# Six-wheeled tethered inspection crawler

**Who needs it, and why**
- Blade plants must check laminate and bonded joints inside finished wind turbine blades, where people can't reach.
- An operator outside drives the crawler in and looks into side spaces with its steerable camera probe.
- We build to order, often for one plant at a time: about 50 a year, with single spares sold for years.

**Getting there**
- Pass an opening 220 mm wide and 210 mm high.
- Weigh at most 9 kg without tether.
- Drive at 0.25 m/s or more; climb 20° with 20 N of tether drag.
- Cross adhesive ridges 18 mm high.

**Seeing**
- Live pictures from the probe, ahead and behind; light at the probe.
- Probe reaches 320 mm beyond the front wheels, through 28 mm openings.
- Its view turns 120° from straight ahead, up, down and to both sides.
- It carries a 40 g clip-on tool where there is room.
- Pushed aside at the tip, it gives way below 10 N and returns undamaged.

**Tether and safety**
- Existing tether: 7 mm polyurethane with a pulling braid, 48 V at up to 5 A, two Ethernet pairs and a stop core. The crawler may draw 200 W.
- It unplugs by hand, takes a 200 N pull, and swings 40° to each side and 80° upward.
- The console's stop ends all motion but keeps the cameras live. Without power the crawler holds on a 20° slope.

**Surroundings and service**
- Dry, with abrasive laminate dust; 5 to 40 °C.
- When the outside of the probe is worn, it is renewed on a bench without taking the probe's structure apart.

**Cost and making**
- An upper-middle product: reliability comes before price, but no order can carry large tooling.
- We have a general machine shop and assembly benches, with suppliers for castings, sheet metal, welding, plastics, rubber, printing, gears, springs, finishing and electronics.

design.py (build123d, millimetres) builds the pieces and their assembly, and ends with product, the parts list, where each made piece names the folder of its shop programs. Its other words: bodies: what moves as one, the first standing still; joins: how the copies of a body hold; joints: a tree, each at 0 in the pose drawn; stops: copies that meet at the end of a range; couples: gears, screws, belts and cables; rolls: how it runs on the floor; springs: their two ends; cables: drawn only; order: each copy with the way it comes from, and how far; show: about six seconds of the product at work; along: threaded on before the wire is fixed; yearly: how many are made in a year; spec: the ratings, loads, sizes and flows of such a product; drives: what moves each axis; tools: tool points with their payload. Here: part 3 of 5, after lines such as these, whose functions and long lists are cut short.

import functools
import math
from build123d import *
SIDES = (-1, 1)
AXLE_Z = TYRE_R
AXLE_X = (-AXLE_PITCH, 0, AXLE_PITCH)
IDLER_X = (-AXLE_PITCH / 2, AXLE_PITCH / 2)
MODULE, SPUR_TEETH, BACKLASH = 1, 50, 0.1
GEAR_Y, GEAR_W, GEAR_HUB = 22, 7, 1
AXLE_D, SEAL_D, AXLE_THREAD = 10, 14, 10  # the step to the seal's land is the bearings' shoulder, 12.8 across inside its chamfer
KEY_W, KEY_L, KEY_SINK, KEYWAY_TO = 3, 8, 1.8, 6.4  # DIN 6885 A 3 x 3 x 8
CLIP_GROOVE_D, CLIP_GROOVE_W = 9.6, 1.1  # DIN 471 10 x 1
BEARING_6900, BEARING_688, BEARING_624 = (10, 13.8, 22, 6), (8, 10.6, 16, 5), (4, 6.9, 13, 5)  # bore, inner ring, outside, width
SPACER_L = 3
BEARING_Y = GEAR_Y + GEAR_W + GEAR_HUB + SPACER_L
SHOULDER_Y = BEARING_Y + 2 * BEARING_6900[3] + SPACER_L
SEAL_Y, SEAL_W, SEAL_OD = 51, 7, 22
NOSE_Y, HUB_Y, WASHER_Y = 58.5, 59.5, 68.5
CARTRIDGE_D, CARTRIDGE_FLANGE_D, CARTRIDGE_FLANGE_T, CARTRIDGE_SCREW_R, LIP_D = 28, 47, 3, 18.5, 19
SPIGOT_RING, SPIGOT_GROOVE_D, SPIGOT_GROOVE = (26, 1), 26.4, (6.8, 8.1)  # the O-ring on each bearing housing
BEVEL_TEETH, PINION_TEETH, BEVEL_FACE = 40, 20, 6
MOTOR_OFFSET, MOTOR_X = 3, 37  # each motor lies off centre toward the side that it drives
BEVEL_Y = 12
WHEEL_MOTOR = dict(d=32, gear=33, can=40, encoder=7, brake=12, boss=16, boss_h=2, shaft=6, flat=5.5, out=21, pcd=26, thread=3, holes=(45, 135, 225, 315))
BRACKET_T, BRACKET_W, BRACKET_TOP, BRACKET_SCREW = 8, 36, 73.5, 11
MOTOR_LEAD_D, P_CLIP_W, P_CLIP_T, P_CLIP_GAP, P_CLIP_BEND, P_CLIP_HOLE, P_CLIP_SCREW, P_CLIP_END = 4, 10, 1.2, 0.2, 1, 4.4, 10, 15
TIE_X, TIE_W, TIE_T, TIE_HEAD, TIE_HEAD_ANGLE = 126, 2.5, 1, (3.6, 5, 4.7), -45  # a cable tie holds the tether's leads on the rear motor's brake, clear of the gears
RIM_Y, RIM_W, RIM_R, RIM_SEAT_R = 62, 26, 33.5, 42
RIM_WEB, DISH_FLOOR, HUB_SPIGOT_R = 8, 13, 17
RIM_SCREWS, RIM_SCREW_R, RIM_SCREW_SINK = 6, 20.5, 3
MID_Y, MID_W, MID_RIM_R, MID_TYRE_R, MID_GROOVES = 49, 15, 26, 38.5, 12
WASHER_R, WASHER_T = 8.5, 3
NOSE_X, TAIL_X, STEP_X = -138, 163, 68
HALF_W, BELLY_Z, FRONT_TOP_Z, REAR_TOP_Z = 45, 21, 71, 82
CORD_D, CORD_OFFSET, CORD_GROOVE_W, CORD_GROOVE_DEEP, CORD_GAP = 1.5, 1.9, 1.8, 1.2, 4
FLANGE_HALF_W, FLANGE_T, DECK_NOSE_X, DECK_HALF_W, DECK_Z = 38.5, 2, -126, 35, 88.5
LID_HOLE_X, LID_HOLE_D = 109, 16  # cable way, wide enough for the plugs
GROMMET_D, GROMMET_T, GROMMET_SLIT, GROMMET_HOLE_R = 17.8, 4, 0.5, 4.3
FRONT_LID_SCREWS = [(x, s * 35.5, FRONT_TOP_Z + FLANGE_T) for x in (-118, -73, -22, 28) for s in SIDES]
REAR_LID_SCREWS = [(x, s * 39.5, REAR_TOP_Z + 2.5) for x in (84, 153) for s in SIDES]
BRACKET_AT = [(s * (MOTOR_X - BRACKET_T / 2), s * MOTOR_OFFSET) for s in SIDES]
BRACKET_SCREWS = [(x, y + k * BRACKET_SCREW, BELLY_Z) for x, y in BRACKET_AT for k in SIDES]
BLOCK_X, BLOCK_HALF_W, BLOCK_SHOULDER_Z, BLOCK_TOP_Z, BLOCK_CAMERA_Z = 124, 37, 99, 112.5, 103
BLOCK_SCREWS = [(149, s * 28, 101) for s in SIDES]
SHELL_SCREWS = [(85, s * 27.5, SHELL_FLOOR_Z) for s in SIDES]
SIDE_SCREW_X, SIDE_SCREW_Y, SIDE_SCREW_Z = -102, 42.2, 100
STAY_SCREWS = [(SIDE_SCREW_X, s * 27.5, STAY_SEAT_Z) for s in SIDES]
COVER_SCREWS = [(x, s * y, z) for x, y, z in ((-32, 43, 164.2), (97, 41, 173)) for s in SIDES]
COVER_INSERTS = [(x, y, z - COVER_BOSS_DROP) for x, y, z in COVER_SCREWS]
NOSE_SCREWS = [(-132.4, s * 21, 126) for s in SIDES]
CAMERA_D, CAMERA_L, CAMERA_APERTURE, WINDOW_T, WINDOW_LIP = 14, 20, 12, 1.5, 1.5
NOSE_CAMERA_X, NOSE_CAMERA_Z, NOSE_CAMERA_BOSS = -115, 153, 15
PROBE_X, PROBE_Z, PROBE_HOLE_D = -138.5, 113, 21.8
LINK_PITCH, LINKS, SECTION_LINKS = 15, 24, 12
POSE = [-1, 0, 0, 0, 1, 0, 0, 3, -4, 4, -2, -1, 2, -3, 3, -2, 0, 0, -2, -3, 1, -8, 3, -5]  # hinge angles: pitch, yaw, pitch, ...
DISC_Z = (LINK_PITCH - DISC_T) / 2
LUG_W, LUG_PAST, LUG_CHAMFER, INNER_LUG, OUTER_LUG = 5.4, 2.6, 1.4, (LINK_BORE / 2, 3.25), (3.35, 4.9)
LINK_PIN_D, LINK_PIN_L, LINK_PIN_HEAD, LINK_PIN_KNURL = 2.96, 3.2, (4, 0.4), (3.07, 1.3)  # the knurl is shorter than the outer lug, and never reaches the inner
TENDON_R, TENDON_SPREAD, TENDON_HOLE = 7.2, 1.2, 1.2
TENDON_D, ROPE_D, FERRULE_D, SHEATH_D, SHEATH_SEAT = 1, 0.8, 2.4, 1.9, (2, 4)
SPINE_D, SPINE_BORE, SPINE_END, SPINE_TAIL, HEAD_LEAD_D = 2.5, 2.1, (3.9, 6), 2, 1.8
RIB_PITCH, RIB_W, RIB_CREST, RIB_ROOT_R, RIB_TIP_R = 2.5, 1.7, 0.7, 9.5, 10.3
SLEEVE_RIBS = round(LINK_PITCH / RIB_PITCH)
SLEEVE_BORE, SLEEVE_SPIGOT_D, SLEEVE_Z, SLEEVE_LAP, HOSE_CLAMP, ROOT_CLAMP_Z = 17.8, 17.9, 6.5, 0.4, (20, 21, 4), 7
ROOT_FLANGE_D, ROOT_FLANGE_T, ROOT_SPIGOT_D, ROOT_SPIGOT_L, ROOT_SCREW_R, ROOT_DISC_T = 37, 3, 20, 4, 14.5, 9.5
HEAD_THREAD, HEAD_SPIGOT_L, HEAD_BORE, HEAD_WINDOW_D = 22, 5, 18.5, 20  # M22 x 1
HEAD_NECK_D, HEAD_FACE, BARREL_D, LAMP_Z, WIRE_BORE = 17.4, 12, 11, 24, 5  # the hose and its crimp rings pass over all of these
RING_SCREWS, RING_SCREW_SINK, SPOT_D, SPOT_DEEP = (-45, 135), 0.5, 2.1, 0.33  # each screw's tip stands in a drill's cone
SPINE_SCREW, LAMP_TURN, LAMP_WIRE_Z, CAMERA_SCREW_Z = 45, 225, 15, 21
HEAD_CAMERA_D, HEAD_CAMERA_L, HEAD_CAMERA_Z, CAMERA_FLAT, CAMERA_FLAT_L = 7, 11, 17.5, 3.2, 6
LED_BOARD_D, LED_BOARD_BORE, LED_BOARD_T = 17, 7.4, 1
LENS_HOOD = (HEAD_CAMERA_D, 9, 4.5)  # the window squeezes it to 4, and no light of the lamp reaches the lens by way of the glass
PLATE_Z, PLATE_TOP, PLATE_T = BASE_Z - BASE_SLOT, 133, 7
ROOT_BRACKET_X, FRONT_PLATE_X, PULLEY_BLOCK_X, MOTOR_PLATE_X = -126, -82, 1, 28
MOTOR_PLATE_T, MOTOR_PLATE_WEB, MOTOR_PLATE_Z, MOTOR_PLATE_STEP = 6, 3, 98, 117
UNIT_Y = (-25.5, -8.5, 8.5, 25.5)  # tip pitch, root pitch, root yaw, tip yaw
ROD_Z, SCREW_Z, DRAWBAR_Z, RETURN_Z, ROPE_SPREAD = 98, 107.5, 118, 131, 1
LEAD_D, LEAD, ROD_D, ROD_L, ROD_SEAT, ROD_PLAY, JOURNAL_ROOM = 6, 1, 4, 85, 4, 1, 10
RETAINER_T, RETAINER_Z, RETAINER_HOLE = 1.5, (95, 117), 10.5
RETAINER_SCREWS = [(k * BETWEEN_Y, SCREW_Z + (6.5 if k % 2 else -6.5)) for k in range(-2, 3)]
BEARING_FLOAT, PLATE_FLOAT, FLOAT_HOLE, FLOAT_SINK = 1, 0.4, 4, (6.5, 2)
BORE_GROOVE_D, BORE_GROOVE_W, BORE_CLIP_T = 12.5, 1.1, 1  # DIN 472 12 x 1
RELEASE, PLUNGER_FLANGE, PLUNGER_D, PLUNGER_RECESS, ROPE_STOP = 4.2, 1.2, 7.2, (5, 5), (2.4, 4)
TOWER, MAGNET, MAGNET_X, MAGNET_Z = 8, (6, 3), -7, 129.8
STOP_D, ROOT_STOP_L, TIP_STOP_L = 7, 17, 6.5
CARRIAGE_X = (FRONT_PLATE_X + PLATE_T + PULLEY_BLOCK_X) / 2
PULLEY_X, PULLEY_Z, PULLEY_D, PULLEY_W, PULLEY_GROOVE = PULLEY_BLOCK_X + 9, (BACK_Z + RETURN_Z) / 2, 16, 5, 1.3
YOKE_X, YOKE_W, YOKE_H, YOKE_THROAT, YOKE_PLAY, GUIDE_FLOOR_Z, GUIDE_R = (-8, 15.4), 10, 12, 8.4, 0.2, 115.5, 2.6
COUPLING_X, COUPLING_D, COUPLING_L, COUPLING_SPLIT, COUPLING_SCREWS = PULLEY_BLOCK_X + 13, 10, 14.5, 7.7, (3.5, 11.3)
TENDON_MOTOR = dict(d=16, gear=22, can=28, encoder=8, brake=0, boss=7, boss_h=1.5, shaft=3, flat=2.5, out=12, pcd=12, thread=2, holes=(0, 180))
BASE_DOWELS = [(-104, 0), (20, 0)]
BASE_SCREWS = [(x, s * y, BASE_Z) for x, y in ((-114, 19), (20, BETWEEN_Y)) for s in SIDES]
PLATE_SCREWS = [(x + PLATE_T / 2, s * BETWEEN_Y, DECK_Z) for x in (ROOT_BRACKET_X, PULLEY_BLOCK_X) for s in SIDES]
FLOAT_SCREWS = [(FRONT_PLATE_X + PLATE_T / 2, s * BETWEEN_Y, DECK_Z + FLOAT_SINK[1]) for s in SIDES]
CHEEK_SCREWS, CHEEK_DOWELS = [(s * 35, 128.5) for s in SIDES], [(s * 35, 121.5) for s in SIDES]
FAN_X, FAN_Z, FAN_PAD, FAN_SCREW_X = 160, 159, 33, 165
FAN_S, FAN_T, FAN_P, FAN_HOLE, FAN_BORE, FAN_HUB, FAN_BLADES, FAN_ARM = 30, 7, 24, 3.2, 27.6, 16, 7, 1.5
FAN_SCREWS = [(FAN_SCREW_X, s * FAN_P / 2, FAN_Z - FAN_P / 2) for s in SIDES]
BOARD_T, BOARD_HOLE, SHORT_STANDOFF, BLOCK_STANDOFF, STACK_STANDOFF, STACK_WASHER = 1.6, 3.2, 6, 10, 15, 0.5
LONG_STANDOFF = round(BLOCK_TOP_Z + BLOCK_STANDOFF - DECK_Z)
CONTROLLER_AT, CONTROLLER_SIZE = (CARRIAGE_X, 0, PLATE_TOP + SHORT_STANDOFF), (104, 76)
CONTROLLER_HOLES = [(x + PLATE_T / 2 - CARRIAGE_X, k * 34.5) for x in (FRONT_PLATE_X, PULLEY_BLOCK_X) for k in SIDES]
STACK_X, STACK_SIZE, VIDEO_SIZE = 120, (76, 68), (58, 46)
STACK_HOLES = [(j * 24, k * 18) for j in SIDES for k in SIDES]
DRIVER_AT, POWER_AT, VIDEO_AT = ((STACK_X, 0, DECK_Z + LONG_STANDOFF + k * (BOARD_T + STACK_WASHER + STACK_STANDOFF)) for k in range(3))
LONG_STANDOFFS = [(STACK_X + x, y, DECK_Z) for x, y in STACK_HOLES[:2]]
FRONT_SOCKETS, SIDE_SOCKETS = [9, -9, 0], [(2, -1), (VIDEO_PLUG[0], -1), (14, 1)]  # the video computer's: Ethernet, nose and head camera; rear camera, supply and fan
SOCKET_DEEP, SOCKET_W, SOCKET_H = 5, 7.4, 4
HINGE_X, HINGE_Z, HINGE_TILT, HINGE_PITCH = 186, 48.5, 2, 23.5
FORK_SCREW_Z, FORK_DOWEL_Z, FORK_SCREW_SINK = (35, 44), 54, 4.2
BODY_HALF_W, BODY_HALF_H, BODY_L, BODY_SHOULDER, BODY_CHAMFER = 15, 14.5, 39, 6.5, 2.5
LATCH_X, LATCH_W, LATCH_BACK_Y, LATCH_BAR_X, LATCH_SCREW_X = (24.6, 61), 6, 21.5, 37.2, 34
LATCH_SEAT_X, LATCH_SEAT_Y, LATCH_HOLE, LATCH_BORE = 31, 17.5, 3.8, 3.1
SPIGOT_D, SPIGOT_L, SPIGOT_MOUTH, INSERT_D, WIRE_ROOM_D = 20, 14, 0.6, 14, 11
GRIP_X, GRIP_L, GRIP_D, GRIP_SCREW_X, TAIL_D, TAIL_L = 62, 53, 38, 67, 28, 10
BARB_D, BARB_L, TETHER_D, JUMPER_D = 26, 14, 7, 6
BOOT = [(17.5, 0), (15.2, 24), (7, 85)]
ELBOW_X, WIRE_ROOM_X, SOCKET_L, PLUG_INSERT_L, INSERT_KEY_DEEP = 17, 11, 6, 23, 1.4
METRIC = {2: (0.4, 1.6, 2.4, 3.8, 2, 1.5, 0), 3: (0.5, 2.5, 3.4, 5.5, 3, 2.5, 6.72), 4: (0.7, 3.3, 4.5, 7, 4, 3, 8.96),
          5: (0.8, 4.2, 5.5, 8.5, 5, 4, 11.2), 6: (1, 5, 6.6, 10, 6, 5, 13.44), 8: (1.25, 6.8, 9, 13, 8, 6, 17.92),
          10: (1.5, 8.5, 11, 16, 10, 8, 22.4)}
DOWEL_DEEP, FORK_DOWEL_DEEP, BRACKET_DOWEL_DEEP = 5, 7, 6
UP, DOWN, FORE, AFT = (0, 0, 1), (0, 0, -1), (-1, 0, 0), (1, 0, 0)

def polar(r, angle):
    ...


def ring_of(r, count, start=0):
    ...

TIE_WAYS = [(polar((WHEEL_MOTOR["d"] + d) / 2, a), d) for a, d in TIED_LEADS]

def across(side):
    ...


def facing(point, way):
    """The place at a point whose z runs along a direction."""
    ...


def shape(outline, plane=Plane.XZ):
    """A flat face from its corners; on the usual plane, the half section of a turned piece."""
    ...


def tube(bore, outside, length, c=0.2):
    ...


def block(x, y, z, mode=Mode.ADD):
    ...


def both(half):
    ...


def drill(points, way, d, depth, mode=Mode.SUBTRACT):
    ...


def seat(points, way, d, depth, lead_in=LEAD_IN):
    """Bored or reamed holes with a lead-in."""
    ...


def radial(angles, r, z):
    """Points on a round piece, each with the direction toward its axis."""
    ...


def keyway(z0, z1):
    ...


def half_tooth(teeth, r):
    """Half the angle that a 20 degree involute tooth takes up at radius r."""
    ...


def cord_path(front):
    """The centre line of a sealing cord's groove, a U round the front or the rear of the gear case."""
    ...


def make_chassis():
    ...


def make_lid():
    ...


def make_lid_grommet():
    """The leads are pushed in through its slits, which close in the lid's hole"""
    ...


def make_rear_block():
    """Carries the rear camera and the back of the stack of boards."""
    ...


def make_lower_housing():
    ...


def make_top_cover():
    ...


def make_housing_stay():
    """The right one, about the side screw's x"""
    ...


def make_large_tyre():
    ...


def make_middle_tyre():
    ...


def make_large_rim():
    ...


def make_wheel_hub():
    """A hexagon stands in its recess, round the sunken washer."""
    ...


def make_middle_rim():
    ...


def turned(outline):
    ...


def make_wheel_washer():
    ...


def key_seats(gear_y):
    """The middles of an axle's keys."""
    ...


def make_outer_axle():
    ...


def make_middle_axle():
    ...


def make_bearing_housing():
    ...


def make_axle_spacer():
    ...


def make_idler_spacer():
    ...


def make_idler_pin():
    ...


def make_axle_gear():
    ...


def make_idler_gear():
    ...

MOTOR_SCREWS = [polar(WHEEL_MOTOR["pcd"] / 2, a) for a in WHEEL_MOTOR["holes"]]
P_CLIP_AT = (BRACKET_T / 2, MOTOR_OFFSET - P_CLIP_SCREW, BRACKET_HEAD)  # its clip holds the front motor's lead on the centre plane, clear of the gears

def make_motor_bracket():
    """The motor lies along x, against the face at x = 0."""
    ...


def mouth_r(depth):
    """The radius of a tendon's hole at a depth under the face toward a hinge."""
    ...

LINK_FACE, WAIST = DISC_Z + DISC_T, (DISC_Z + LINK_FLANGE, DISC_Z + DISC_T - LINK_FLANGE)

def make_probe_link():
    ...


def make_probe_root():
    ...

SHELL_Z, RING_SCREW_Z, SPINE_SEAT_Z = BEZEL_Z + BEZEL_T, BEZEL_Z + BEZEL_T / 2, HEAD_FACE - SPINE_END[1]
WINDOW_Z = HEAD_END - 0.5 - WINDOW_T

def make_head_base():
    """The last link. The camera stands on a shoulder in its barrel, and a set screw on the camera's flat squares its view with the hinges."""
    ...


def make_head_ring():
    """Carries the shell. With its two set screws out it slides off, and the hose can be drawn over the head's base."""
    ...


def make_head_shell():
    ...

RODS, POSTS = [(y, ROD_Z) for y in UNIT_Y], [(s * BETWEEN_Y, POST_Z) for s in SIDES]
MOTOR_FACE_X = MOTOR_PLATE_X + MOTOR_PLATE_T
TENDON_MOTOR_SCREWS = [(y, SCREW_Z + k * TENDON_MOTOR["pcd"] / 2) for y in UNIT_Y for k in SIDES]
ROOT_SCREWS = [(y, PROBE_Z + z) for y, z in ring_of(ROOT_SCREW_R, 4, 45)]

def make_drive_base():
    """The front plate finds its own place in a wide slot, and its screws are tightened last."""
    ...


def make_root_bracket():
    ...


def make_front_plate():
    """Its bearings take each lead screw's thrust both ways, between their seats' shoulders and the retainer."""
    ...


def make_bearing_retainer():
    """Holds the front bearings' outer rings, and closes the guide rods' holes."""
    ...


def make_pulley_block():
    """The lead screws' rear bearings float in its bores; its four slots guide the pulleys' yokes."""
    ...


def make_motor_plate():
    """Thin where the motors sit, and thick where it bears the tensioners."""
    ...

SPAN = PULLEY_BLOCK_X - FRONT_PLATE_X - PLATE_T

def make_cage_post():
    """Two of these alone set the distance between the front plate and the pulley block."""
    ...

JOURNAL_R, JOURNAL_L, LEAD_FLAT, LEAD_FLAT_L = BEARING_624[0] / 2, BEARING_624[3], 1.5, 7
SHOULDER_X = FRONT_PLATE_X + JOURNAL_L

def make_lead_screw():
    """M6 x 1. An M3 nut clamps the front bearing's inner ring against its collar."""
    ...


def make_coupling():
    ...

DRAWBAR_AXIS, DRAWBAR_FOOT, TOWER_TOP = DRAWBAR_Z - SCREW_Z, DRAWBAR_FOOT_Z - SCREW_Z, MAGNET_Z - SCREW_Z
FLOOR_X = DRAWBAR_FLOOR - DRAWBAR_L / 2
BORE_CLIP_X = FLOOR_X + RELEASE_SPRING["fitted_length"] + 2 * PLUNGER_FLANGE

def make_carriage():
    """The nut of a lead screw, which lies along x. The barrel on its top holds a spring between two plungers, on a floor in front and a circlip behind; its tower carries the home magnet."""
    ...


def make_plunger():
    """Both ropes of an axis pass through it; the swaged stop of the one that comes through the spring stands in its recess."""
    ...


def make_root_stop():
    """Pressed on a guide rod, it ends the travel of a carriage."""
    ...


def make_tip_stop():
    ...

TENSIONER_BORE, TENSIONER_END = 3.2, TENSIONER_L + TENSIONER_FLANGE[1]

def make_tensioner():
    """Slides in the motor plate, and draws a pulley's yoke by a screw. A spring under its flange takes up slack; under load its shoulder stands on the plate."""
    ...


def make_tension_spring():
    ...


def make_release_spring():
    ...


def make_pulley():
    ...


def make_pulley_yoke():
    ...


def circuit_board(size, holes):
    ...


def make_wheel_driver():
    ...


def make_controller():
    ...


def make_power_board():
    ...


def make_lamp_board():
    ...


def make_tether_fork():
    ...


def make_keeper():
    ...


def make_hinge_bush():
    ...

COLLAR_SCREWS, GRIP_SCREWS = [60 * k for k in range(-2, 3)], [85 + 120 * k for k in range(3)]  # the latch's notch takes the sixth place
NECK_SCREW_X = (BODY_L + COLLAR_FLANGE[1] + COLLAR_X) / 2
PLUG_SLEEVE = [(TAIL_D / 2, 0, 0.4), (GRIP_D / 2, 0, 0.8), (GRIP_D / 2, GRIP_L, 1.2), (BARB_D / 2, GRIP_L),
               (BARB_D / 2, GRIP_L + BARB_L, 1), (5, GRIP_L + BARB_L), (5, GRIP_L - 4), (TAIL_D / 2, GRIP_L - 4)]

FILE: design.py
def make_plug_sleeve():
    """Knurled on its outside."""
    with BuildPart() as sleeve:
        revolve(shape(PLUG_SLEEVE), Axis.Z)
        for point, way in radial(GRIP_SCREWS, GRIP_D / 2, GRIP_SCREW_X - GRIP_X):
            drill([point], way, METRIC[3][2], 7)
            drill([point], way, 6, 3)
    return sleeve.part


BOOT_INSIDE = [(TETHER_D / 2, BOOT[-1][1]), (TETHER_D / 2, BOOT[-1][1] - 12), (BARB_D / 2 - 2, BARB_L + 4),
               (BARB_D / 2 + 0.02, BARB_L), (BARB_D / 2 + 0.02, 0)]


def make_boot():
    return turned([*BOOT[:-1], (*BOOT[-1], 1), *BOOT_INSIDE])


# ======== Bought parts


def hex_socket(key, top):
    with BuildSketch(Plane.XY.offset(top)) as hexagon:
        RegularPolygon(key / 2, 6, major_radius=False)
    return hexagon.sketch


def screw(outline, key, top, depth):
    with BuildPart() as piece:
        revolve(shape(outline), Axis.Z)
        extrude(hex_socket(key, top), depth, dir=DOWN, mode=Mode.SUBTRACT)
    return piece.part


def make_cap_screw(m, length):
    _, _, _, head, high, key, _ = METRIC[m]
    return screw([(0, -length), (m / 2, -length, m / 10), (m / 2, 0), (head / 2, 0), (head / 2, high, m / 10), (0, high)], key, high, m / 2)


def make_button_screw(length):
    return screw([(0, -length), (1.5, -length, 0.3), (1.5, 0), (2.85, 0), (2.85, 0.25), (2.3, 1), (1.3, 1.65), (0, 1.65)], 2, 1.65, 1.1)


def make_countersunk_screw(m, length):
    head = METRIC[m][6]
    return screw([(0, -length), (m / 2, -length, m / 10), (m / 2, (m - head) / 2), (head / 2, 0), (0, 0)], m / 2 + 0.5, 0, m * 0.4)


def make_set_screw(m, length):
    return screw([(0, -length), (m / 2, -length, m * 0.12), (m / 2, 0), (0, 0)], m / 2, 0, m * 0.4)


def make_nut():
    with BuildPart() as nut:
        revolve(shape([(1.5, 0), (3.25, 0, 0.4), (3.25, 2.4, 0.4), (1.5, 2.4)]), Axis.Z)
        with BuildSketch():
            RegularPolygon(2.75, 6, major_radius=False)
        extrude(amount=2.4, mode=Mode.INTERSECT)
    return nut.part


def make_pin(d, length):
    return turned([(0, 0), (d / 2, 0, d / 10), (d / 2, length, d / 10), (0, length)])


def make_link_pin():
    (head_d, head_t), (knurl_d, knurl_l) = LINK_PIN_HEAD, LINK_PIN_KNURL
    return turned([(0, -head_t), (head_d / 2, -head_t), (head_d / 2, 0), (knurl_d / 2, 0), (knurl_d / 2, knurl_l - 0.2), (LINK_PIN_D / 2, knurl_l),
                   (LINK_PIN_D / 2, LINK_PIN_L, 0.1), (0, LINK_PIN_L)])


def make_ferrule():
    with BuildPart() as ball:
        Sphere(FERRULE_D / 2)
        Cylinder(ROPE_D / 2, FERRULE_D, mode=Mode.SUBTRACT)
    return ball.part


def make_sleeve():
    """The stretch of the one hose that bends with a hinge; it runs on into its neighbours."""
    flanks = ((RIB_ROOT_R, -RIB_W / 2), (RIB_TIP_R, -RIB_CREST / 2), (RIB_TIP_R, RIB_CREST / 2), (RIB_ROOT_R, RIB_W / 2))
    skin = [(r, (k + 0.5) * RIB_PITCH - LINK_PITCH / 2 + z) for k in range(SLEEVE_RIBS) for r, z in flanks]
    end = LINK_PITCH / 2 + SLEEVE_LAP
    return turned([(SLEEVE_BORE / 2, -end), (RIB_ROOT_R, -end), *skin, (RIB_ROOT_R, end), (SLEEVE_BORE / 2, end)])


P_CLIP_AXIS, P_CLIP_TOP = MOTOR_LEAD_D / 2 + P_CLIP_T, 2 * P_CLIP_T + P_CLIP_GAP


def make_p_clip():
    """The lead runs along y over the origin; the screw stands at +x."""
    loop, bend, leg = P_CLIP_AXIS - P_CLIP_T / 2, P_CLIP_BEND + P_CLIP_T / 2, P_CLIP_TOP - P_CLIP_T / 2
    fall = math.degrees(math.asin((P_CLIP_AXIS - leg - bend) / (loop + bend)))
    knee = polar(loop + bend, fall)[0]
    with BuildPart() as clip:
        with BuildLine(Plane.XZ) as path:
            Line((P_CLIP_END, P_CLIP_T / 2), (0, P_CLIP_T / 2))
            CenterArc((0, P_CLIP_AXIS), loop, -90, -270 - fall)
            CenterArc((knee, leg + bend), bend, 180 - fall, 90 + fall)
            Line((knee, leg), (P_CLIP_END, leg))
        with BuildSketch(Plane((P_CLIP_END, 0, P_CLIP_T / 2), across(1), FORE)):
            Rectangle(P_CLIP_W, P_CLIP_T)
        sweep(path=path.line)
        drill([(P_CLIP_SCREW, 0, 0)], UP, P_CLIP_HOLE, P_CLIP_TOP)
        fillet(clip.edges().filter_by(Axis.Z).group_by(Axis.X)[-1], 0.4 * P_CLIP_W)
    return clip.part


def make_cable_tie():
    """Drawn closed round the motor and its two leads, with the tail cut off."""
    bundle = [((0, 0), WHEEL_MOTOR["d"]), *TIE_WAYS]
    with BuildPart() as tie:
        for strap, mode in ((TIE_T, Mode.ADD), (0, Mode.SUBTRACT)):
            with BuildSketch():
                make_hull([Pos(at) * Edge.make_circle(d / 2 + strap) for at, d in bundle])
            extrude(amount=TIE_W / 2, both=True, mode=mode)
        with PolarLocations((WHEEL_MOTOR["d"] + TIE_T) / 2, 1, TIE_HEAD_ANGLE):
            Box(*TIE_HEAD, align=(Align.MIN, Align.CENTER, Align.CENTER))
    return tie.part


def make_ring(bore, outside, length):
    return turned([p[:2] for p in tube(bore, outside, length)])


def make_bearing(size, outer):
    return make_ring(*(size[1:3] if outer else size[:2]), size[3])


def make_standoff(length):
    with BuildPart() as post:
        revolve(shape([(0, 0), (3.25, 0, 0.44), (3.25, length, 0.44), (0, length)]), Axis.Z)
        with BuildSketch():
            RegularPolygon(2.75, 6, major_radius=False, rotation=30)
        extrude(amount=length, mode=Mode.INTERSECT)
        revolve(shape([(0, 0), (1.175, 0), (1.175, -0.75), (1.5, -0.75), (1.5, -6, 0.3), (0, -6)]), Axis.Z)
        drill([(0, 0, length)], DOWN, 3, min(length - 1.5, 6))
    return post.part


def make_insert():
    return turned([(1.5, -4), (2, -4), (2, 0), (1.5, 0)])


def make_key():
    with BuildPart() as key:
        with BuildSketch(Plane.YZ):
            SlotOverall(KEY_L, KEY_W, rotation=90)
        extrude(amount=KEY_W)
    return key.part

def make_circlip():
    inner, lug, width, gap = CLIP_GROOVE_D / 2, 3.3, 1.8, 2.4
    with BuildPart() as clip:
        with BuildSketch():
            with Locations((0, 0.2 * width)):
                Circle(inner + 0.8 * width)
            with Locations((0, -0.6 * inner)):
                Rectangle(gap + 6, inner + lug, align=(Align.CENTER, Align.MAX))
            Circle(inner + lug, mode=Mode.INTERSECT)
            Circle(inner, mode=Mode.SUBTRACT)
            Rectangle(gap, inner + 2 * lug, align=(Align.CENTER, Align.MAX), mode=Mode.SUBTRACT)
            with Locations((-2.7, -6), (2.7, -6)):
                Circle(0.75, mode=Mode.SUBTRACT)
        extrude(amount=1)
    return clip.part


def make_bore_clip():
    outer, lug, width, hole, gap = BORE_GROOVE_D / 2, 3.4, 1.7, 1.5, 3.6
    reach = outer - lug + hole
    turn = math.degrees(math.asin((gap / 2 + hole) / reach))
    with BuildPart() as clip:
        with BuildSketch():
            Circle(outer + width)
            with Locations((0, -0.2 * width)):
                Circle(outer - 0.8 * width, mode=Mode.SUBTRACT)
            with Locations(*[Rot(0, 0, s * turn) * Pos(-s * gap / 4, -outer) for s in SIDES]):
                Rectangle(2 * hole + gap / 2, 2 * lug)
            Circle(outer, mode=Mode.INTERSECT)
            Rectangle(gap, 2 * outer, align=(Align.CENTER, Align.MAX), mode=Mode.SUBTRACT)
            with Locations(*[polar(reach, s * turn - 90) for s in SIDES]):
                Circle(hole / 2, mode=Mode.SUBTRACT)
        extrude(amount=BORE_CLIP_T)
    return clip.part


def make_shaft_seal():
    """The air side is at z = 0."""
    r, room = SEAL_D / 2, (SEAL_OD - SEAL_D) / 2
    case = [(0.93, 0), (1, 0.1), (1, 0.9), (0.93, 1), (0.76, 1), (0.72, 0.95), (0.72, 0.28)]
    lip = [(0.3, 0.28), (0.25, 0.42), (0.3, 0.56), (0.4, 0.66), (0.36, 0.88), (0.3, 0.95), (0.23, 0.95), (0, 0.72), (0.205, 0.28), (0.22, 0)]
    return turned([(r + a * room, b * SEAL_W) for a, b in case] + [(r + a * 1.4 * room, b * SEAL_W) for a, b in lip])


def make_o_ring(bore, cord):
    with BuildPart() as ring:
        Torus((bore + cord) / 2, cord / 2)
    return ring.part


def make_cord(front):
    path = cord_path(front)
    with BuildPart() as cord:
        with BuildSketch(Plane(path @ 0, z_dir=path % 0)):
            Circle(CORD_D / 2)
        sweep(path=path)
    return cord.part


def bevel_gear(teeth, mate, phase, body):
    """Straight teeth that run toward the cone's apex at z = 0; body is the outline behind them, from the large end round to the small."""
    cone = math.atan2(teeth, mate)
    small = 1 - BEVEL_FACE / (MODULE * math.hypot(teeth, mate) / 2)
    virtual = teeth / math.cos(cone)

    def corner(h, s):
        r = MODULE * virtual / 2 + h
        return Vector(MODULE * teeth / 2 + h * math.cos(cone), s * (r * math.radians(half_tooth(virtual, r)) - 0.03), MODULE * mate / 2 - h * math.sin(cone))

    heights = (-1.5, -0.5, 0.2, 1)
    flanks = [corner(h, -1) for h in heights] + [corner(h, 1) for h in heights[::-1]]
    tooth = Solid.make_loft([Wire.make_polygon([p * f for p in flanks]) for f in (0.999, small + 0.001)], ruled=True)
    root = corner(-1.25, 0)
    with BuildPart() as gear:
        revolve(shape([(root.X * small, root.Z * small), (root.X, root.Z), *body]), Axis.Z)
        with PolarLocations(0, teeth, phase):
            add(tooth)
    return gear.part


BEVEL_FRONT, BEVEL_BACK, PINION_BACK, PINION_SCREW = BEVEL_Y - MOTOR_OFFSET, GEAR_Y - MOTOR_OFFSET, 28.5, 24.8


def make_bevel_wheel():
    with BuildPart() as gear:
        add(bevel_gear(BEVEL_TEETH, PINION_TEETH, 0, [(18.2, 13.6), (11, 13.6), (11, BEVEL_BACK),
            (AXLE_D / 2, BEVEL_BACK), (AXLE_D / 2, BEVEL_FRONT), (13.8, BEVEL_FRONT)]))
        keyway(0, BEVEL_BACK)
    return gear.part


def make_bevel_pinion():
    bore = WHEEL_MOTOR["shaft"] / 2
    with BuildPart() as gear:
        add(bevel_gear(PINION_TEETH, BEVEL_TEETH, 180 / PINION_TEETH, [(8, 21), (8, PINION_BACK), (bore, PINION_BACK), (bore, 15.4), (5.8, 15.4)]))
        drill([(0, 0, PINION_SCREW)], AFT, 4, 8)
    return gear.part


def make_motor_case(m):
    """Gear head, motor, encoder and any brake behind the face at z = 0, with the lead's socket toward +x."""
    r, gear, can, end = m["d"] / 2, -m["gear"], -m["gear"] - m["can"], -m["gear"] - m["can"] - m["encoder"]
    with BuildPart() as case:
        revolve(shape([(0, end), (r - 1, end, 0.6), (r - 1, can), (r, can, 0.3), (r, gear - 0.5), (r - 0.4, gear), (r, gear + 0.5), (r, 0, 0.3),
                       (m["boss"] / 2 - 0.01, 0), (m["boss"] / 2 - 0.01, m["boss_h"], 0.2), (0, m["boss_h"])]), Axis.Z)
        block((0, r + 3), both(r / 2), (end + 1, can - 1))
        if m["brake"]:
            revolve(shape([(0, end), (r, end, 0.3), (r, end - m["brake"], 1), (0, end - m["brake"])]), Axis.Z)
        drill([(0, 0, m["boss_h"])], DOWN, m["shaft"] + 0.1, m["boss_h"] + 7)
        drill([(*polar(m["pcd"] / 2, a), 0) for a in m["holes"]], DOWN, m["thread"], 2 * m["thread"])
    return case.part


def make_motor_shaft(m):
    with BuildPart() as shaft:
        revolve(shape([(0, -7), (m["shaft"] / 2, -7), (m["shaft"] / 2, m["out"], 0.3), (0, m["out"])]), Axis.Z)
        block((m["flat"] - m["shaft"] / 2, m["shaft"]), both(m["shaft"]), (m["boss_h"] + 3, m["out"]), Mode.SUBTRACT)
    return shaft.part


def make_fan_frame():
    with BuildPart() as frame:
        with BuildSketch():
            RectangleRounded(FAN_S, FAN_S, 2.5)
            Circle(FAN_BORE / 2, mode=Mode.SUBTRACT)
            with GridLocations(FAN_P, FAN_P, 2, 2):
                Circle(FAN_HOLE / 2, mode=Mode.SUBTRACT)
        extrude(amount=FAN_T)
        with BuildSketch():
            Circle(FAN_HUB / 2)
            with PolarLocations((FAN_BORE + FAN_HUB) / 4, 3, -90):
                Rectangle((FAN_BORE - FAN_HUB) / 2 + 1.5, 3)
        extrude(amount=FAN_ARM)
    return frame.part


def make_fan_rotor():
    low, high = FAN_ARM + 0.4, FAN_T - 0.5
    with BuildPart() as rotor:
        drill([(0, 0, low)], UP, FAN_HUB, high - low, Mode.ADD)
        with Locations((0, 0, (low + high) / 2)), PolarLocations(10, FAN_BLADES):
            Box(5.6, 7, 0.7, rotation=(30, 0, 0))
    return rotor.part


def make_body_camera():
    """It looks along -z; six LEDs stand round its lens."""
    with BuildPart() as camera:
        drill([(0, 0, 0)], UP, CAMERA_D, CAMERA_L, Mode.ADD)
        drill([(0, 0, 0)], UP, 5.5, 1.2)
        drill([(x, y, 0) for x, y in ring_of(4.5, 6)], UP, 2, 0.6)
    return camera.part


def make_head_camera():
    """The flat marks the top of its view."""
    with BuildPart() as camera:
        revolve(shape([(0, 0), (HEAD_CAMERA_D / 2, 0), (HEAD_CAMERA_D / 2, HEAD_CAMERA_L, 0.3), (2, HEAD_CAMERA_L), (1.2, HEAD_CAMERA_L - 0.8), (0, HEAD_CAMERA_L - 0.8)]), Axis.Z)
        block((CAMERA_FLAT, HEAD_CAMERA_D), both(HEAD_CAMERA_D), (0, CAMERA_FLAT_L), Mode.SUBTRACT)
    return camera.part


def make_disc(d, thickness):
    return turned([(0, 0), (d / 2, 0), (d / 2, thickness), (0, thickness)])


def make_video_computer():
    with BuildPart() as computer:
        add(circuit_board(VIDEO_SIZE, STACK_HOLES))
        for y in range(-12, 13, 4):  # heat sink
            block(both(13), (y - 0.6, y + 0.6), (BOARD_T, BOARD_T + 11))
        block(both(13), both(12.6), (BOARD_T, BOARD_T + 4))
        for y in FRONT_SOCKETS:
            block((-VIDEO_SIZE[0] / 2, SOCKET_DEEP - VIDEO_SIZE[0] / 2), (y - SOCKET_W / 2, y + SOCKET_W / 2), (BOARD_T, BOARD_T + SOCKET_H))
        for x, s in SIDE_SOCKETS:
            block((x - SOCKET_W / 2, x + SOCKET_W / 2), (s * VIDEO_SIZE[1] / 2, s * (VIDEO_SIZE[1] / 2 - SOCKET_DEEP)), (BOARD_T, BOARD_T + SOCKET_H))
    return computer.part


GLAND_L, GLAND_THREAD, ELBOW_OUT, ELBOW_L = 15, 6, 5.5, 7


def make_gland():
    with BuildPart() as gland:
        revolve(shape([(JUMPER_D / 2, -GLAND_THREAD), (5, -GLAND_THREAD, 0.3), (5, 8), (5.5, 8), (5.5, GLAND_L, 1.5), (JUMPER_D / 2, GLAND_L)]), Axis.Z)
        extrude(hex_socket(12, 0), 4)
        drill([(0, 0, 0)], UP, JUMPER_D, 4)
    return gland.part


def make_elbow_gland():
    """Its thread points to -z and its outlet to -x."""
    with BuildPart() as elbow:
        revolve(shape([(0, -GLAND_THREAD), (4, -GLAND_THREAD, 0.3), (4, 0), (4.8, 0), (4.8, ELBOW_OUT + 4.5, 1.5), (0, ELBOW_OUT + 4.5)]), Axis.Z)
        drill([(0, 0, ELBOW_OUT)], FORE, 8, ELBOW_L, Mode.ADD)
        drill([(0, 0, ELBOW_OUT)], FORE, JUMPER_D, ELBOW_L)
        drill([(0, 0, ELBOW_OUT)], DOWN, 5, ELBOW_OUT + GLAND_THREAD)
    return elbow.part


def make_vent():
    return screw([(0, -5), (2.5, -5, 0.4), (2.5, 0), (3.5, 0), (3.5, 14, 1), (0, 14)], 3, 14, 3)


def make_contact_insert(length, male):
    """The live tether has the sockets; the pins stand deep in the plug body. A screw's tip keys each insert."""
    with BuildPart() as insert:
        drill([(0, 0, 0)], UP, INSERT_D - 0.04, length, Mode.ADD)
        contacts = ring_of(4, 8)
        if male:
            drill([(x, y, length) for x, y in contacts], UP, 1, 4, Mode.ADD)
            drill([(0, -INSERT_D / 2, length / 2)], across(1), 3.1, INSERT_KEY_DEEP)
        else:
            seat([(x, y, 0) for x, y in contacts], UP, 1.05, 4.5)
            drill([(0, INSERT_D / 2, NECK_SCREW_X - BODY_L + SPIGOT_L - 0.2)], across(-1), 3.1, INSERT_KEY_DEEP)
    return insert.part


# ======== Places


def axle_at(x, side, turn=0):
    """On the centre plane, with z along an axle toward one side and x toward its keys."""
    c, s = polar(1, turn)
    return Plane((x, 0, AXLE_Z), (c, 0, s), across(side)).location


def along_x(point, way=AFT):
    """z along the chassis, x upward."""
    return Plane(point, UP, way).location


def link_places():
    """The root, then each link: a quarter turn about the probe, and its hinge's angle."""
    places = [along_x((PROBE_X + LINK_PITCH, 0, PROBE_Z), FORE)]
    for k, angle in enumerate(POSE):
        places.append(places[-1] * Pos(0, 0, LINK_PITCH) * Rot(0, 0, -90 if k % 2 else 90) * Rot(angle, 0, 0))
    return places


def point(place, x=0, y=0, z=0):
    return [round(v, 3) for v in (place * Pos(x, y, z)).position]


def heading(place, x=0, y=0, z=1):
    return [round(v, 5) for v in (place * Pos(x, y, z)).position - place.position]


SPUR_STEP = 360 / SPUR_TEETH
SIDE_NAME = {-1: "left", 1: "right"}
AXLES = [(s, x, f"{SIDE_NAME[s]} {name}") for s in SIDES for x, name in zip(AXLE_X, ("front axle", "middle axle", "drive"))]
IDLERS = [(s, x, f"{SIDE_NAME[s]} {name} idler") for s in SIDES for x, name in zip(IDLER_X, ("front", "rear"))]
AXLE_AT = [axle_at(x, s, -3 * SPUR_STEP * (x < 0)) for s, x, _ in AXLES]
OUTER_AT, MIDDLE_AT = [a for a, (_, x, _) in zip(AXLE_AT, AXLES) if x], [a for a, (_, x, _) in zip(AXLE_AT, AXLES) if not x]
HOUSING_AT = [axle_at(x, s) for s, x, _ in AXLES]
IDLER_AT = [axle_at(x, s, SPUR_STEP / 2) * Pos(0, 0, GEAR_Y) for s, x, _ in IDLERS]
WHEEL_MOTOR_AT = [along_x((s * MOTOR_X, s * MOTOR_OFFSET, AXLE_Z), (-s, 0, 0)) for s in SIDES]
MOTOR_BRACKET_AT = [Pos(s * MOTOR_X, s * MOTOR_OFFSET, AXLE_Z) * Rot(0, 0, 90 + 90 * s) for s in SIDES]
TIE_AT = along_x((TIE_X, MOTOR_OFFSET, AXLE_Z))
PINION_AT = [along_x((0, s * MOTOR_OFFSET, AXLE_Z), (s, 0, 0)) for s in SIDES]
LINK_AT = link_places()
HEAD_AT = LINK_AT[-1]
SLEEVE_POINTS = [(a * Pos(0, 0, SLEEVE_Z)).position for a in LINK_AT]
SLEEVE_AT = [facing((a + b) / 2, b - a) for a, b in zip(SLEEVE_POINTS, SLEEVE_POINTS[1:])]
CROSS_AT = Pos(HINGE_X, 0, HINGE_Z) * Rot(0, -HINGE_TILT, 0)
PLUG_AT = CROSS_AT * Pos(HINGE_PITCH, 0, 0)
PLUG_AXIS = PLUG_AT * Plane.YZ.location
ELBOW_AT = PLUG_AT * Plane((ELBOW_X, BODY_HALF_W, 0), AFT, across(1)).location
LATCH_SPRING_AT = PLUG_AT * facing((LATCH_SCREW_X, -LATCH_SEAT_Y, 0), across(-1))
FAN_PLACE = along_x((FAN_X - FAN_T, 0, FAN_Z))
LAMP_AT = HEAD_AT * Rot(0, 0, LAMP_TURN)

# The probe's axes, one for each carriage: name, its hinges, the length of its stops, and the hole (up, right) of the tendon that the carriage pulls as it goes aft.
# The other tendon comes round the pulley and lies in the hole exactly opposite, so that any bend gives to one what it takes from the other
PROBE_AXES = [
    ("tip pitch", range(SECTION_LINKS + 1, LINKS, 2), TIP_STOP_L, (-TENDON_R, TENDON_SPREAD)),
    ("root pitch", range(1, SECTION_LINKS, 2), ROOT_STOP_L, (-TENDON_R, -TENDON_SPREAD)),
    ("root yaw", range(2, SECTION_LINKS + 1, 2), ROOT_STOP_L, (-TENDON_SPREAD, -TENDON_R)),
    ("tip yaw", range(SECTION_LINKS + 2, LINKS + 1, 2), TIP_STOP_L, (TENDON_SPREAD, -TENDON_R)),
]
MM_PER_DEGREE = math.radians(TENDON_R)  # 60 degrees each way at the root take 7.5 of its 10 mm, and 90 more at the tip 18.8 of 20.5; the rest is for stretch and the cross bend


def last_link(hinges):
    return SECTION_LINKS if hinges[0] < SECTION_LINKS else LINKS


def ball_z(link):
    """A tendon's ball lies in the mouth of its last hole."""
    face, mouth = (HEAD_FACE, TENDON_HOLE / 2) if link == LINKS else (LINK_FACE, mouth_r(0))
    return face + math.sqrt((FERRULE_D / 2) ** 2 - mouth**2)


TENDON_ENDS = [(last_link(hinges), hole) for _, hinges, _, hole in PROBE_AXES]
NUT_X = [CARRIAGE_X + math.radians(up * sum(POSE[0:end:2]) - right * sum(POSE[1:end:2])) for end, (up, right) in TENDON_ENDS]
CARRIAGE_AT = [Pos(x, y, SCREW_Z) for x, y in zip(NUT_X, UNIT_Y)]
PLUNGER_AT = [a * along_x((x, 0, DRAWBAR_AXIS), way) for a in CARRIAGE_AT for x, way in ((FLOOR_X, AFT), (BORE_CLIP_X, FORE))]
ROPE_STOP_AT = [a * Pos(ROPE_SPREAD if k % 2 else -ROPE_SPREAD, 0, PLUNGER_RECESS[1] - ROPE_STOP[1]) for k, a in enumerate(PLUNGER_AT)]
YOKE_AT = [Pos(PULLEY_X, y, PULLEY_Z) for y in UNIT_Y]
TENSIONER_AT = [along_x((MOTOR_FACE_X, y, PULLEY_Z)) for y in UNIT_Y]
TENDON_MOTOR_AT = [along_x((MOTOR_FACE_X, y, SCREW_Z), FORE) for y in UNIT_Y]
STOP_AT = [along_x((CARRIAGE_X + s * SPAN / 2, y, ROD_Z), (-s, 0, 0)) for y in UNIT_Y for s in SIDES]
SCREW_BEARING_AT = [along_x((x, y, SCREW_Z)) for y in UNIT_Y for x in (FRONT_PLATE_X, PULLEY_BLOCK_X + BEARING_FLOAT)]


def tendon_at(link, up, right, z):
    """Where a tendon passes a link; every other link lies turned by a quarter."""
    return LINK_AT[link] * (Pos(right, -up, z) if link % 2 else Pos(up, right, z))


def on_board(at, holes, z=BOARD_T):
    return [Pos(at[0] + x, at[1] + y, at[2] + z) for x, y in holes]


if __name__ == "__main__":
    m3x5, m3x6, m3x8 = make_cap_screw(3, 5), make_cap_screw(3, 6), make_cap_screw(3, 8)
    m3x10, m3x12, m3x20, m3x25 = (make_cap_screw(3, length) for length in (10, 12, 20, 25))
    m2x6, m4x8, m4x14 = make_cap_screw(2, 6), make_cap_screw(4, 8), make_cap_screw(4, 14)
    sunk3x8, sunk3x10, sunk4x12 = (make_countersunk_screw(*size) for size in ((3, 8), (3, 10), (4, 12)))
    button6, button8, button16 = (make_button_screw(length) for length in (6, 8, 16))
    grub2x3, grub2x6, grub3x3, nut = make_set_screw(2, 3), make_set_screw(2, 6), make_set_screw(3, 3), make_nut()
    grub3x6, grub3x8, grub4x5 = make_set_screw(3, 6), make_set_screw(3, 8), make_set_screw(4, 5)
    inner_6900, inner_688, inner_624 = (make_bearing(size, outer=False) for size in (BEARING_6900, BEARING_688, BEARING_624))
    outer_6900, outer_688, outer_624 = (make_bearing(size, outer=True) for size in (BEARING_6900, BEARING_688, BEARING_624))
    housing, seal, spacer, key = make_bearing_housing(), make_shaft_seal(), make_axle_spacer(), make_key()
    clip, outer_axle, middle_axle = make_circlip(), make_outer_axle(), make_middle_axle()
    axle_gear, idler_gear, idler_pin, idler_spacer = make_axle_gear(), make_idler_gear(), make_idler_pin(), make_idler_spacer()
    bevel, pinion, bracket = make_bevel_wheel(), make_bevel_pinion(), make_motor_bracket()
    wheel_motor, wheel_shaft = make_motor_case(WHEEL_MOTOR), make_motor_shaft(WHEEL_MOTOR)
    tendon_motor, tendon_shaft = make_motor_case(TENDON_MOTOR), make_motor_shaft(TENDON_MOTOR)
    large_tyre, large_rim, hub = make_large_tyre(), make_large_rim(), make_wheel_hub()
    middle_tyre, middle_rim, washer = make_middle_tyre(), make_middle_rim(), make_wheel_washer()
    link, link_pin, stay, post = make_probe_link(), make_link_pin(), make_housing_stay(), make_cage_post()
    sleeve, hose_clamp, ferrule = make_sleeve(), make_ring(*HOSE_CLAMP), make_ferrule()
    yoke, tension_spring, p_clip = make_pulley_yoke(), make_tension_spring(), make_p_clip()
    plunger, release_spring, bore_clip, rope_stop = make_plunger(), make_release_spring(), make_bore_clip(), make_ring(ROPE_D, *ROPE_STOP)
    lead_screw, carriage, tensioner, coupling = make_lead_screw(), make_carriage(), make_tensioner(), make_coupling()
    pulley, magnet, rod = make_pulley(), make_disc(*MAGNET), make_pin(ROD_D, ROD_L)
    dowel3, long_dowel3, dowel4, insert, camera = make_pin(3, 8), make_pin(3, 10), make_pin(4, 10), make_insert(), make_body_camera()
    window, keeper, bush = make_disc(CAMERA_D, WINDOW_T), make_keeper(), make_hinge_bush()
    root_stop, tip_stop = make_root_stop(), make_tip_stop()
    short_post, block_post, long_post, stack_post = map(make_standoff, (SHORT_STANDOFF, BLOCK_STANDOFF, LONG_STANDOFF, STACK_STANDOFF))
    bearing_ys = (BEARING_Y, SHOULDER_Y - BEARING_6900[3])
    key_x = AXLE_D / 2 - KEY_SINK
    windows = [facing((NOSE_CAMERA_X, 0, NOSE_CAMERA_Z), AFT), facing((TAIL_X - WINDOW_LIP, 0, BLOCK_CAMERA_Z), FORE)]
    assembly = Compound(children=[
        make_chassis(),  # Chassis-1
        *[a * Pos(0, 0, BEARING_Y) * housing for a in HOUSING_AT],  # Bearing housing
        *[a * Pos(0, 0, BEARING_Y + sum(SPIGOT_GROOVE) / 2) * make_o_ring(*SPIGOT_RING) for a in HOUSING_AT],  # Housing O-ring
        *[a * Pos(x, y, HALF_W + CARTRIDGE_FLANGE_T) * sunk3x8 for a in HOUSING_AT for x, y in ring_of(CARTRIDGE_SCREW_R, 2)],  # Flange screw
        *[a * Pos(0, 0, SEAL_Y + SEAL_W) * Rot(180, 0, 0) * seal for a in HOUSING_AT],  # Shaft seal
        *[a * Pos(0, 0, y) * outer_6900 for a in HOUSING_AT for y in bearing_ys],  # Axle bearing outer
        *[a * Pos(0, 0, y) * inner_6900 for a in AXLE_AT for y in bearing_ys],  # Axle bearing inner
        *[a * Pos(0, 0, y - SPACER_L) * spacer for a in AXLE_AT for y in bearing_ys],  # Axle spacer
        *[a * Pos(0, 0, GEAR_Y) * outer_axle for a in OUTER_AT],  # Outer axle
        *[a * Pos(0, 0, BEVEL_Y) * middle_axle for a in MIDDLE_AT],  # Middle axle
        *[a * Pos(key_x, 0, GEAR_Y + z) * key for a in AXLE_AT for z in key_seats(GEAR_Y)],  # Key
        *[a * Pos(key_x, 0, BEVEL_Y + key_seats(BEVEL_Y)[0]) * key for a in MIDDLE_AT],  # Bevel key
        *[a * Pos(0, 0, GEAR_Y) * axle_gear for a in AXLE_AT],  # Axle gear
        *[a * Pos(0, 0, (GEAR_Y if x else BEVEL_Y) - 1) * clip for a, (_, x, _) in zip(AXLE_AT, AXLES)],  # Circlip
        *[a * idler_gear for a in IDLER_AT],  # Idler gear
        *[a * outer_688 for a in IDLER_AT],  # Idler bearing outer
        *[a * inner_688 for a in IDLER_AT],  # Idler bearing inner
        *[a * idler_pin for a in IDLER_AT],  # Idler pin
        *[a * Pos(0, 0, BEARING_688[3]) * idler_spacer for a in IDLER_AT],  # Idler spacer
        *[a * Pos(0, 0, MOTOR_OFFSET) * bevel for a in MIDDLE_AT],  # Bevel wheel
        *[a * pinion for a in PINION_AT],  # Bevel pinion
        *[a * facing((WHEEL_MOTOR["flat"] - WHEEL_MOTOR["shaft"] / 2 + 5, 0, PINION_SCREW), AFT) * grub4x5 for a in PINION_AT],  # Pinion screw
        *[a * bracket for a in MOTOR_BRACKET_AT],  # Motor bracket
        *[a * wheel_motor for a in WHEEL_MOTOR_AT],  # Wheel motor
        *[a * wheel_shaft for a in WHEEL_MOTOR_AT],  # Wheel motor shaft
        *[a * Pos(x, y, BRACKET_T - 3) * m3x10 for a in WHEEL_MOTOR_AT for x, y in MOTOR_SCREWS],  # Wheel motor screw
        *[facing(p, DOWN) * sunk4x12 for p in BRACKET_SCREWS],  # Bracket screw
        *[Pos(x, y, BELLY_Z + 0.5) * dowel3 for x, y in BRACKET_AT],  # Bracket dowel
        *[a * Pos(P_CLIP_AT) * Pos(0, P_CLIP_SCREW, 0) * Rot(0, 0, -90) * p_clip for a in MOTOR_BRACKET_AT],  # Lead clip
        *[a * Pos(P_CLIP_AT) * Pos(0, 0, P_CLIP_TOP) * m4x8 for a in MOTOR_BRACKET_AT],  # Lead clip screw
        TIE_AT * make_cable_tie(),  # Cable tie-1
        Pos(0, 0, FRONT_TOP_Z - CORD_GROOVE_DEEP + CORD_D / 2) * make_cord(True),  # Front cord-1
        Pos(0, 0, REAR_TOP_Z - CORD_GROOVE_DEEP + CORD_D / 2) * make_cord(False),  # Rear cord-1
        make_lid(),  # Lid-1
        *[Pos(p) * m3x8 for p in FRONT_LID_SCREWS + REAR_LID_SCREWS],  # Lid screw
        Pos(LID_HOLE_X, 0, DECK_Z - GROMMET_T) * make_lid_grommet(),  # Lid grommet-1
        make_rear_block(),  # Rear block-1
        *[Pos(p) * m4x14 for p in BLOCK_SCREWS],  # Block screw
        *[a * window for a in windows],  # Camera window
        *[a * Pos(0, 0, WINDOW_T) * camera for a in windows],  # Body camera
        *[a * Pos(0, 0, HUB_Y) * hub for a in OUTER_AT],  # Wheel hub
        *[a * Pos(0, 0, RIM_Y) * large_rim for a in OUTER_AT],  # Large rim
        *[a * Pos(0, 0, RIM_Y) * Rot(0, 0, 6) * large_tyre for a in OUTER_AT],  # Large tyre
        *[a * Pos(x, y, RIM_Y + DISH_FLOOR - RIM_SCREW_SINK) * m3x6 for a in OUTER_AT for x, y in ring_of(RIM_SCREW_R, RIM_SCREWS, 30)],  # Rim screw
        *[a * Pos(0, 0, MID_Y) * middle_rim for a in MIDDLE_AT],  # Middle rim
        *[a * Pos(0, 0, MID_Y) * Rot(0, 0, 21) * middle_tyre for a in MIDDLE_AT],  # Middle tyre
        *[a * Pos(0, 0, WASHER_Y) * washer for a in AXLE_AT],  # Wheel washer
        *[a * Pos(0, 0, WASHER_Y + WASHER_T) * sunk4x12 for a in AXLE_AT],  # Wheel screw
        make_lower_housing(),  # Lower housing-1
        *[Pos(p) * m3x8 for p in SHELL_SCREWS],  # Housing screw
        *[Pos(SIDE_SCREW_X, 0, 0) * Rot(0, 0, 90 - 90 * s) * stay for s in SIDES],  # Housing stay
        *[Pos(p) * m3x10 for p in STAY_SCREWS],  # Stay screw
        *[facing((SIDE_SCREW_X, s * SIDE_SCREW_Y, SIDE_SCREW_Z), across(s)) * sunk3x10 for s in SIDES],  # Side screw
        *[Pos(p) * insert for p in COVER_INSERTS],  # Insert
        make_top_cover(),  # Top cover-1
        *[Pos(p) * m3x20 for p in COVER_SCREWS],  # Cover screw
        *[facing(p, FORE) * make_countersunk_screw(3, 12) for p in NOSE_SCREWS],  # Nose screw
        make_drive_base(),  # Drive base-1
        *[Pos(p) * m3x10 for p in BASE_SCREWS],  # Base screw
        *[Pos(x, y, REAR_TOP_Z + 1) * dowel4 for x, y in BASE_DOWELS],  # Base dowel
        *[facing(p, DOWN) * sunk3x10 for p in PLATE_SCREWS],  # Plate screw
        *[facing(p, DOWN) * button8 for p in FLOAT_SCREWS],  # Front plate screw
        Pos(ROOT_BRACKET_X, 0, 0) * make_root_bracket(),  # Root bracket-1
        Pos(FRONT_PLATE_X, 0, 0) * make_front_plate(),  # Front plate-1
        Pos(PULLEY_BLOCK_X, 0, 0) * make_pulley_block(),  # Pulley block-1
        Pos(MOTOR_PLATE_X, 0, 0) * make_motor_plate(),  # Motor plate-1
        *[facing((MOTOR_FACE_X - METRIC[3][4], y, z), AFT) * m3x8 for y, z in CHEEK_SCREWS],  # Cheek screw
        *[facing((MOTOR_PLATE_X - DOWEL_DEEP, y, z), AFT) * long_dowel3 for y, z in CHEEK_DOWELS],  # Cheek dowel
        *[a * outer_624 for a in SCREW_BEARING_AT],  # Screw bearing outer
        *[a * inner_624 for a in SCREW_BEARING_AT],  # Screw bearing inner
        Plane.YZ.offset(FRONT_PLATE_X - RETAINER_T).location * make_bearing_retainer(),  # Bearing retainer-1
        *[facing((FRONT_PLATE_X - RETAINER_T, y, z), FORE) * button6 for y, z in RETAINER_SCREWS],  # Retainer screw
        *[along_x((SHOULDER_X, y, SCREW_Z)) * lead_screw for y in UNIT_Y],  # Lead screw
        *[along_x((FRONT_PLATE_X, y, SCREW_Z), FORE) * nut for y in UNIT_Y],  # Lead screw nut

        *[along_x((FRONT_PLATE_X + PLATE_T, y, z)) * post for y, z in POSTS],  # Cage post
        *[facing((x, y, z), way) * m3x12 for x, way in ((FRONT_PLATE_X, FORE), (PULLEY_BLOCK_X + PLATE_T, AFT)) for y, z in POSTS],  # Post screw
        *[along_x((FRONT_PLATE_X + ROD_PLAY, y, z)) * rod for y, z in RODS],  # Guide rod
        *[a * root_stop for a in STOP_AT[2:6]],  # Root stop
        *[a * tip_stop for a in STOP_AT[:2] + STOP_AT[6:]],  # Tip stop
        *[a * carriage for a in CARRIAGE_AT],  # Carriage
        *[a * plunger for a in PLUNGER_AT],  # Plunger
        *[a * Pos(0, 0, PLUNGER_FLANGE) * release_spring for a in PLUNGER_AT[::2]],  # Release spring
        *[a * Rot(0, 0, 90) * Pos(0, 0, -BORE_CLIP_T) * bore_clip for a in PLUNGER_AT[1::2]],  # Bore circlip
        *[a * rope_stop for a in ROPE_STOP_AT],  # Rope stop
        *[a * Pos(MAGNET_X, 0, TOWER_TOP - MAGNET[1]) * magnet for a in CARRIAGE_AT],  # Home magnet
        *[along_x((COUPLING_X, y, SCREW_Z)) * coupling for y in UNIT_Y],  # Coupling
        *[Pos(COUPLING_X + x, y, SCREW_Z + flat + 3) * grub3x3 for y in UNIT_Y for x, flat in zip(COUPLING_SCREWS, (LEAD_FLAT, TENDON_MOTOR["flat"] - TENDON_MOTOR["shaft"] / 2))],  # Coupling screw
        *[a * tendon_motor for a in TENDON_MOTOR_AT],  # Tendon motor
        *[a * tendon_shaft for a in TENDON_MOTOR_AT],  # Tendon motor shaft
        *[facing((MOTOR_FACE_X - MOTOR_PLATE_WEB, y, z), FORE) * m2x6 for y, z in TENDON_MOTOR_SCREWS],  # Tendon motor screw
        *[a * yoke for a in YOKE_AT],  # Pulley yoke
        *[a * facing((0, -YOKE_W / 2, 0), across(1)) * dowel4 for a in YOKE_AT],  # Pulley shaft
        *[a * Rot(90, 0, 0) * pulley for a in YOKE_AT],  # Pulley
        *[a * tensioner for a in TENSIONER_AT],  # Tensioner
        *[a * tension_spring for a in TENSIONER_AT],  # Tension spring
        *[a * Pos(0, 0, TENSIONER_END) * m3x25 for a in TENSIONER_AT],  # Tension screw
        FAN_PLACE * make_fan_frame(),  # Fan frame-1
        FAN_PLACE * make_fan_rotor(),  # Fan rotor-1
        *[facing(p, AFT) * button16 for p in FAN_SCREWS],  # Fan screw
        *[facing((FAN_X - FAN_T, y, z), FORE) * nut for _, y, z in FAN_SCREWS],  # Fan nut
        *[a * short_post for a in on_board(CONTROLLER_AT, CONTROLLER_HOLES, -SHORT_STANDOFF)],  # Short standoff
        *[a * block_post for a in on_board(DRIVER_AT, STACK_HOLES[2:], -BLOCK_STANDOFF)],  # Block standoff
        *[Pos(p) * long_post for p in LONG_STANDOFFS],  # Long standoff
        *[a * make_ring(3.2, 7, STACK_WASHER) for board in (DRIVER_AT, POWER_AT) for a in on_board(board, STACK_HOLES)],  # Stack washer
        *[a * stack_post for board in (DRIVER_AT, POWER_AT) for a in on_board(board, STACK_HOLES, BOARD_T + STACK_WASHER)],  # Stack standoff
        Pos(CONTROLLER_AT) * make_controller(),  # Controller-1
        Pos(DRIVER_AT) * make_wheel_driver(),  # Wheel driver-1
        Pos(POWER_AT) * make_power_board(),  # Power board-1
        Pos(VIDEO_AT) * make_video_computer(),  # Video computer-1
        *[a * m3x5 for a in on_board(CONTROLLER_AT, CONTROLLER_HOLES) + on_board(VIDEO_AT, STACK_HOLES)],  # Board screw
        LINK_AT[0] * make_probe_root(),  # Probe root-1
        *[facing((ROOT_BRACKET_X - ROOT_FLANGE_T, y, z), FORE) * sunk3x8 for y, z in ROOT_SCREWS],  # Root screw
        *[a * link for a in LINK_AT[1:-1]],  # Probe link
        *[a * facing((s * OUTER_LUG[1], 0, 0), (-s, 0, 0)) * link_pin for a in LINK_AT[1:] for s in SIDES],  # Link pin
        HEAD_AT * Pos(0, 0, SPINE_SEAT_Z) * make_ring(SPINE_BORE, *SPINE_END),  # Spine tube-1
        *[a * sleeve for a in SLEEVE_AT],  # Sleeve
        *[a * hose_clamp for a in (LINK_AT[0] * Pos(0, 0, ROOT_CLAMP_Z), HEAD_AT * Pos(0, 0, DISC_Z))],  # Hose clamp
        *[tendon_at(end, s * up, s * right, ball_z(end)) * ferrule for end, (up, right) in TENDON_ENDS for s in SIDES],  # Probe ferrule
        HEAD_AT * make_head_base(),  # Head base-1
        HEAD_AT * facing((*polar(SPINE_END[0] / 2 + 6, SPINE_SCREW), RING_SCREW_Z), (*polar(1, SPINE_SCREW), 0)) * grub2x6,  # Spine screw-1
        HEAD_AT * Pos(0, 0, HEAD_CAMERA_Z) * make_head_camera(),  # Head camera-1
        HEAD_AT * facing((CAMERA_FLAT + 3, 0, CAMERA_SCREW_Z), AFT) * grub2x3,  # Camera screw-1
        LAMP_AT * Pos(0, 0, LAMP_Z) * make_lamp_board(),  # Lamp board-1
        HEAD_AT * Pos(0, 0, LAMP_Z + LED_BOARD_T) * make_ring(*LENS_HOOD),  # Lens hood-1
        HEAD_AT * make_head_ring(),  # Head ring-1
        *[HEAD_AT * facing(p, -Vector(way)) * grub2x3 for p, way in radial(RING_SCREWS, HEAD_NECK_D / 2 - RING_SCREW_SINK + 3, RING_SCREW_Z)],  # Ring screw
        HEAD_AT * Pos(0, 0, SHELL_Z) * make_head_shell(),  # Head shell-1
        HEAD_AT * Pos(0, 0, WINDOW_Z) * make_disc(HEAD_WINDOW_D, WINDOW_T),  # Head window-1
        Pos(HINGE_X, 0, HINGE_Z) * make_tether_fork(),  # Tether fork-1
        facing((TAIL_X - 5.5, 0, FORK_DOWEL_Z), AFT) * dowel4,  # Fork dowel-1
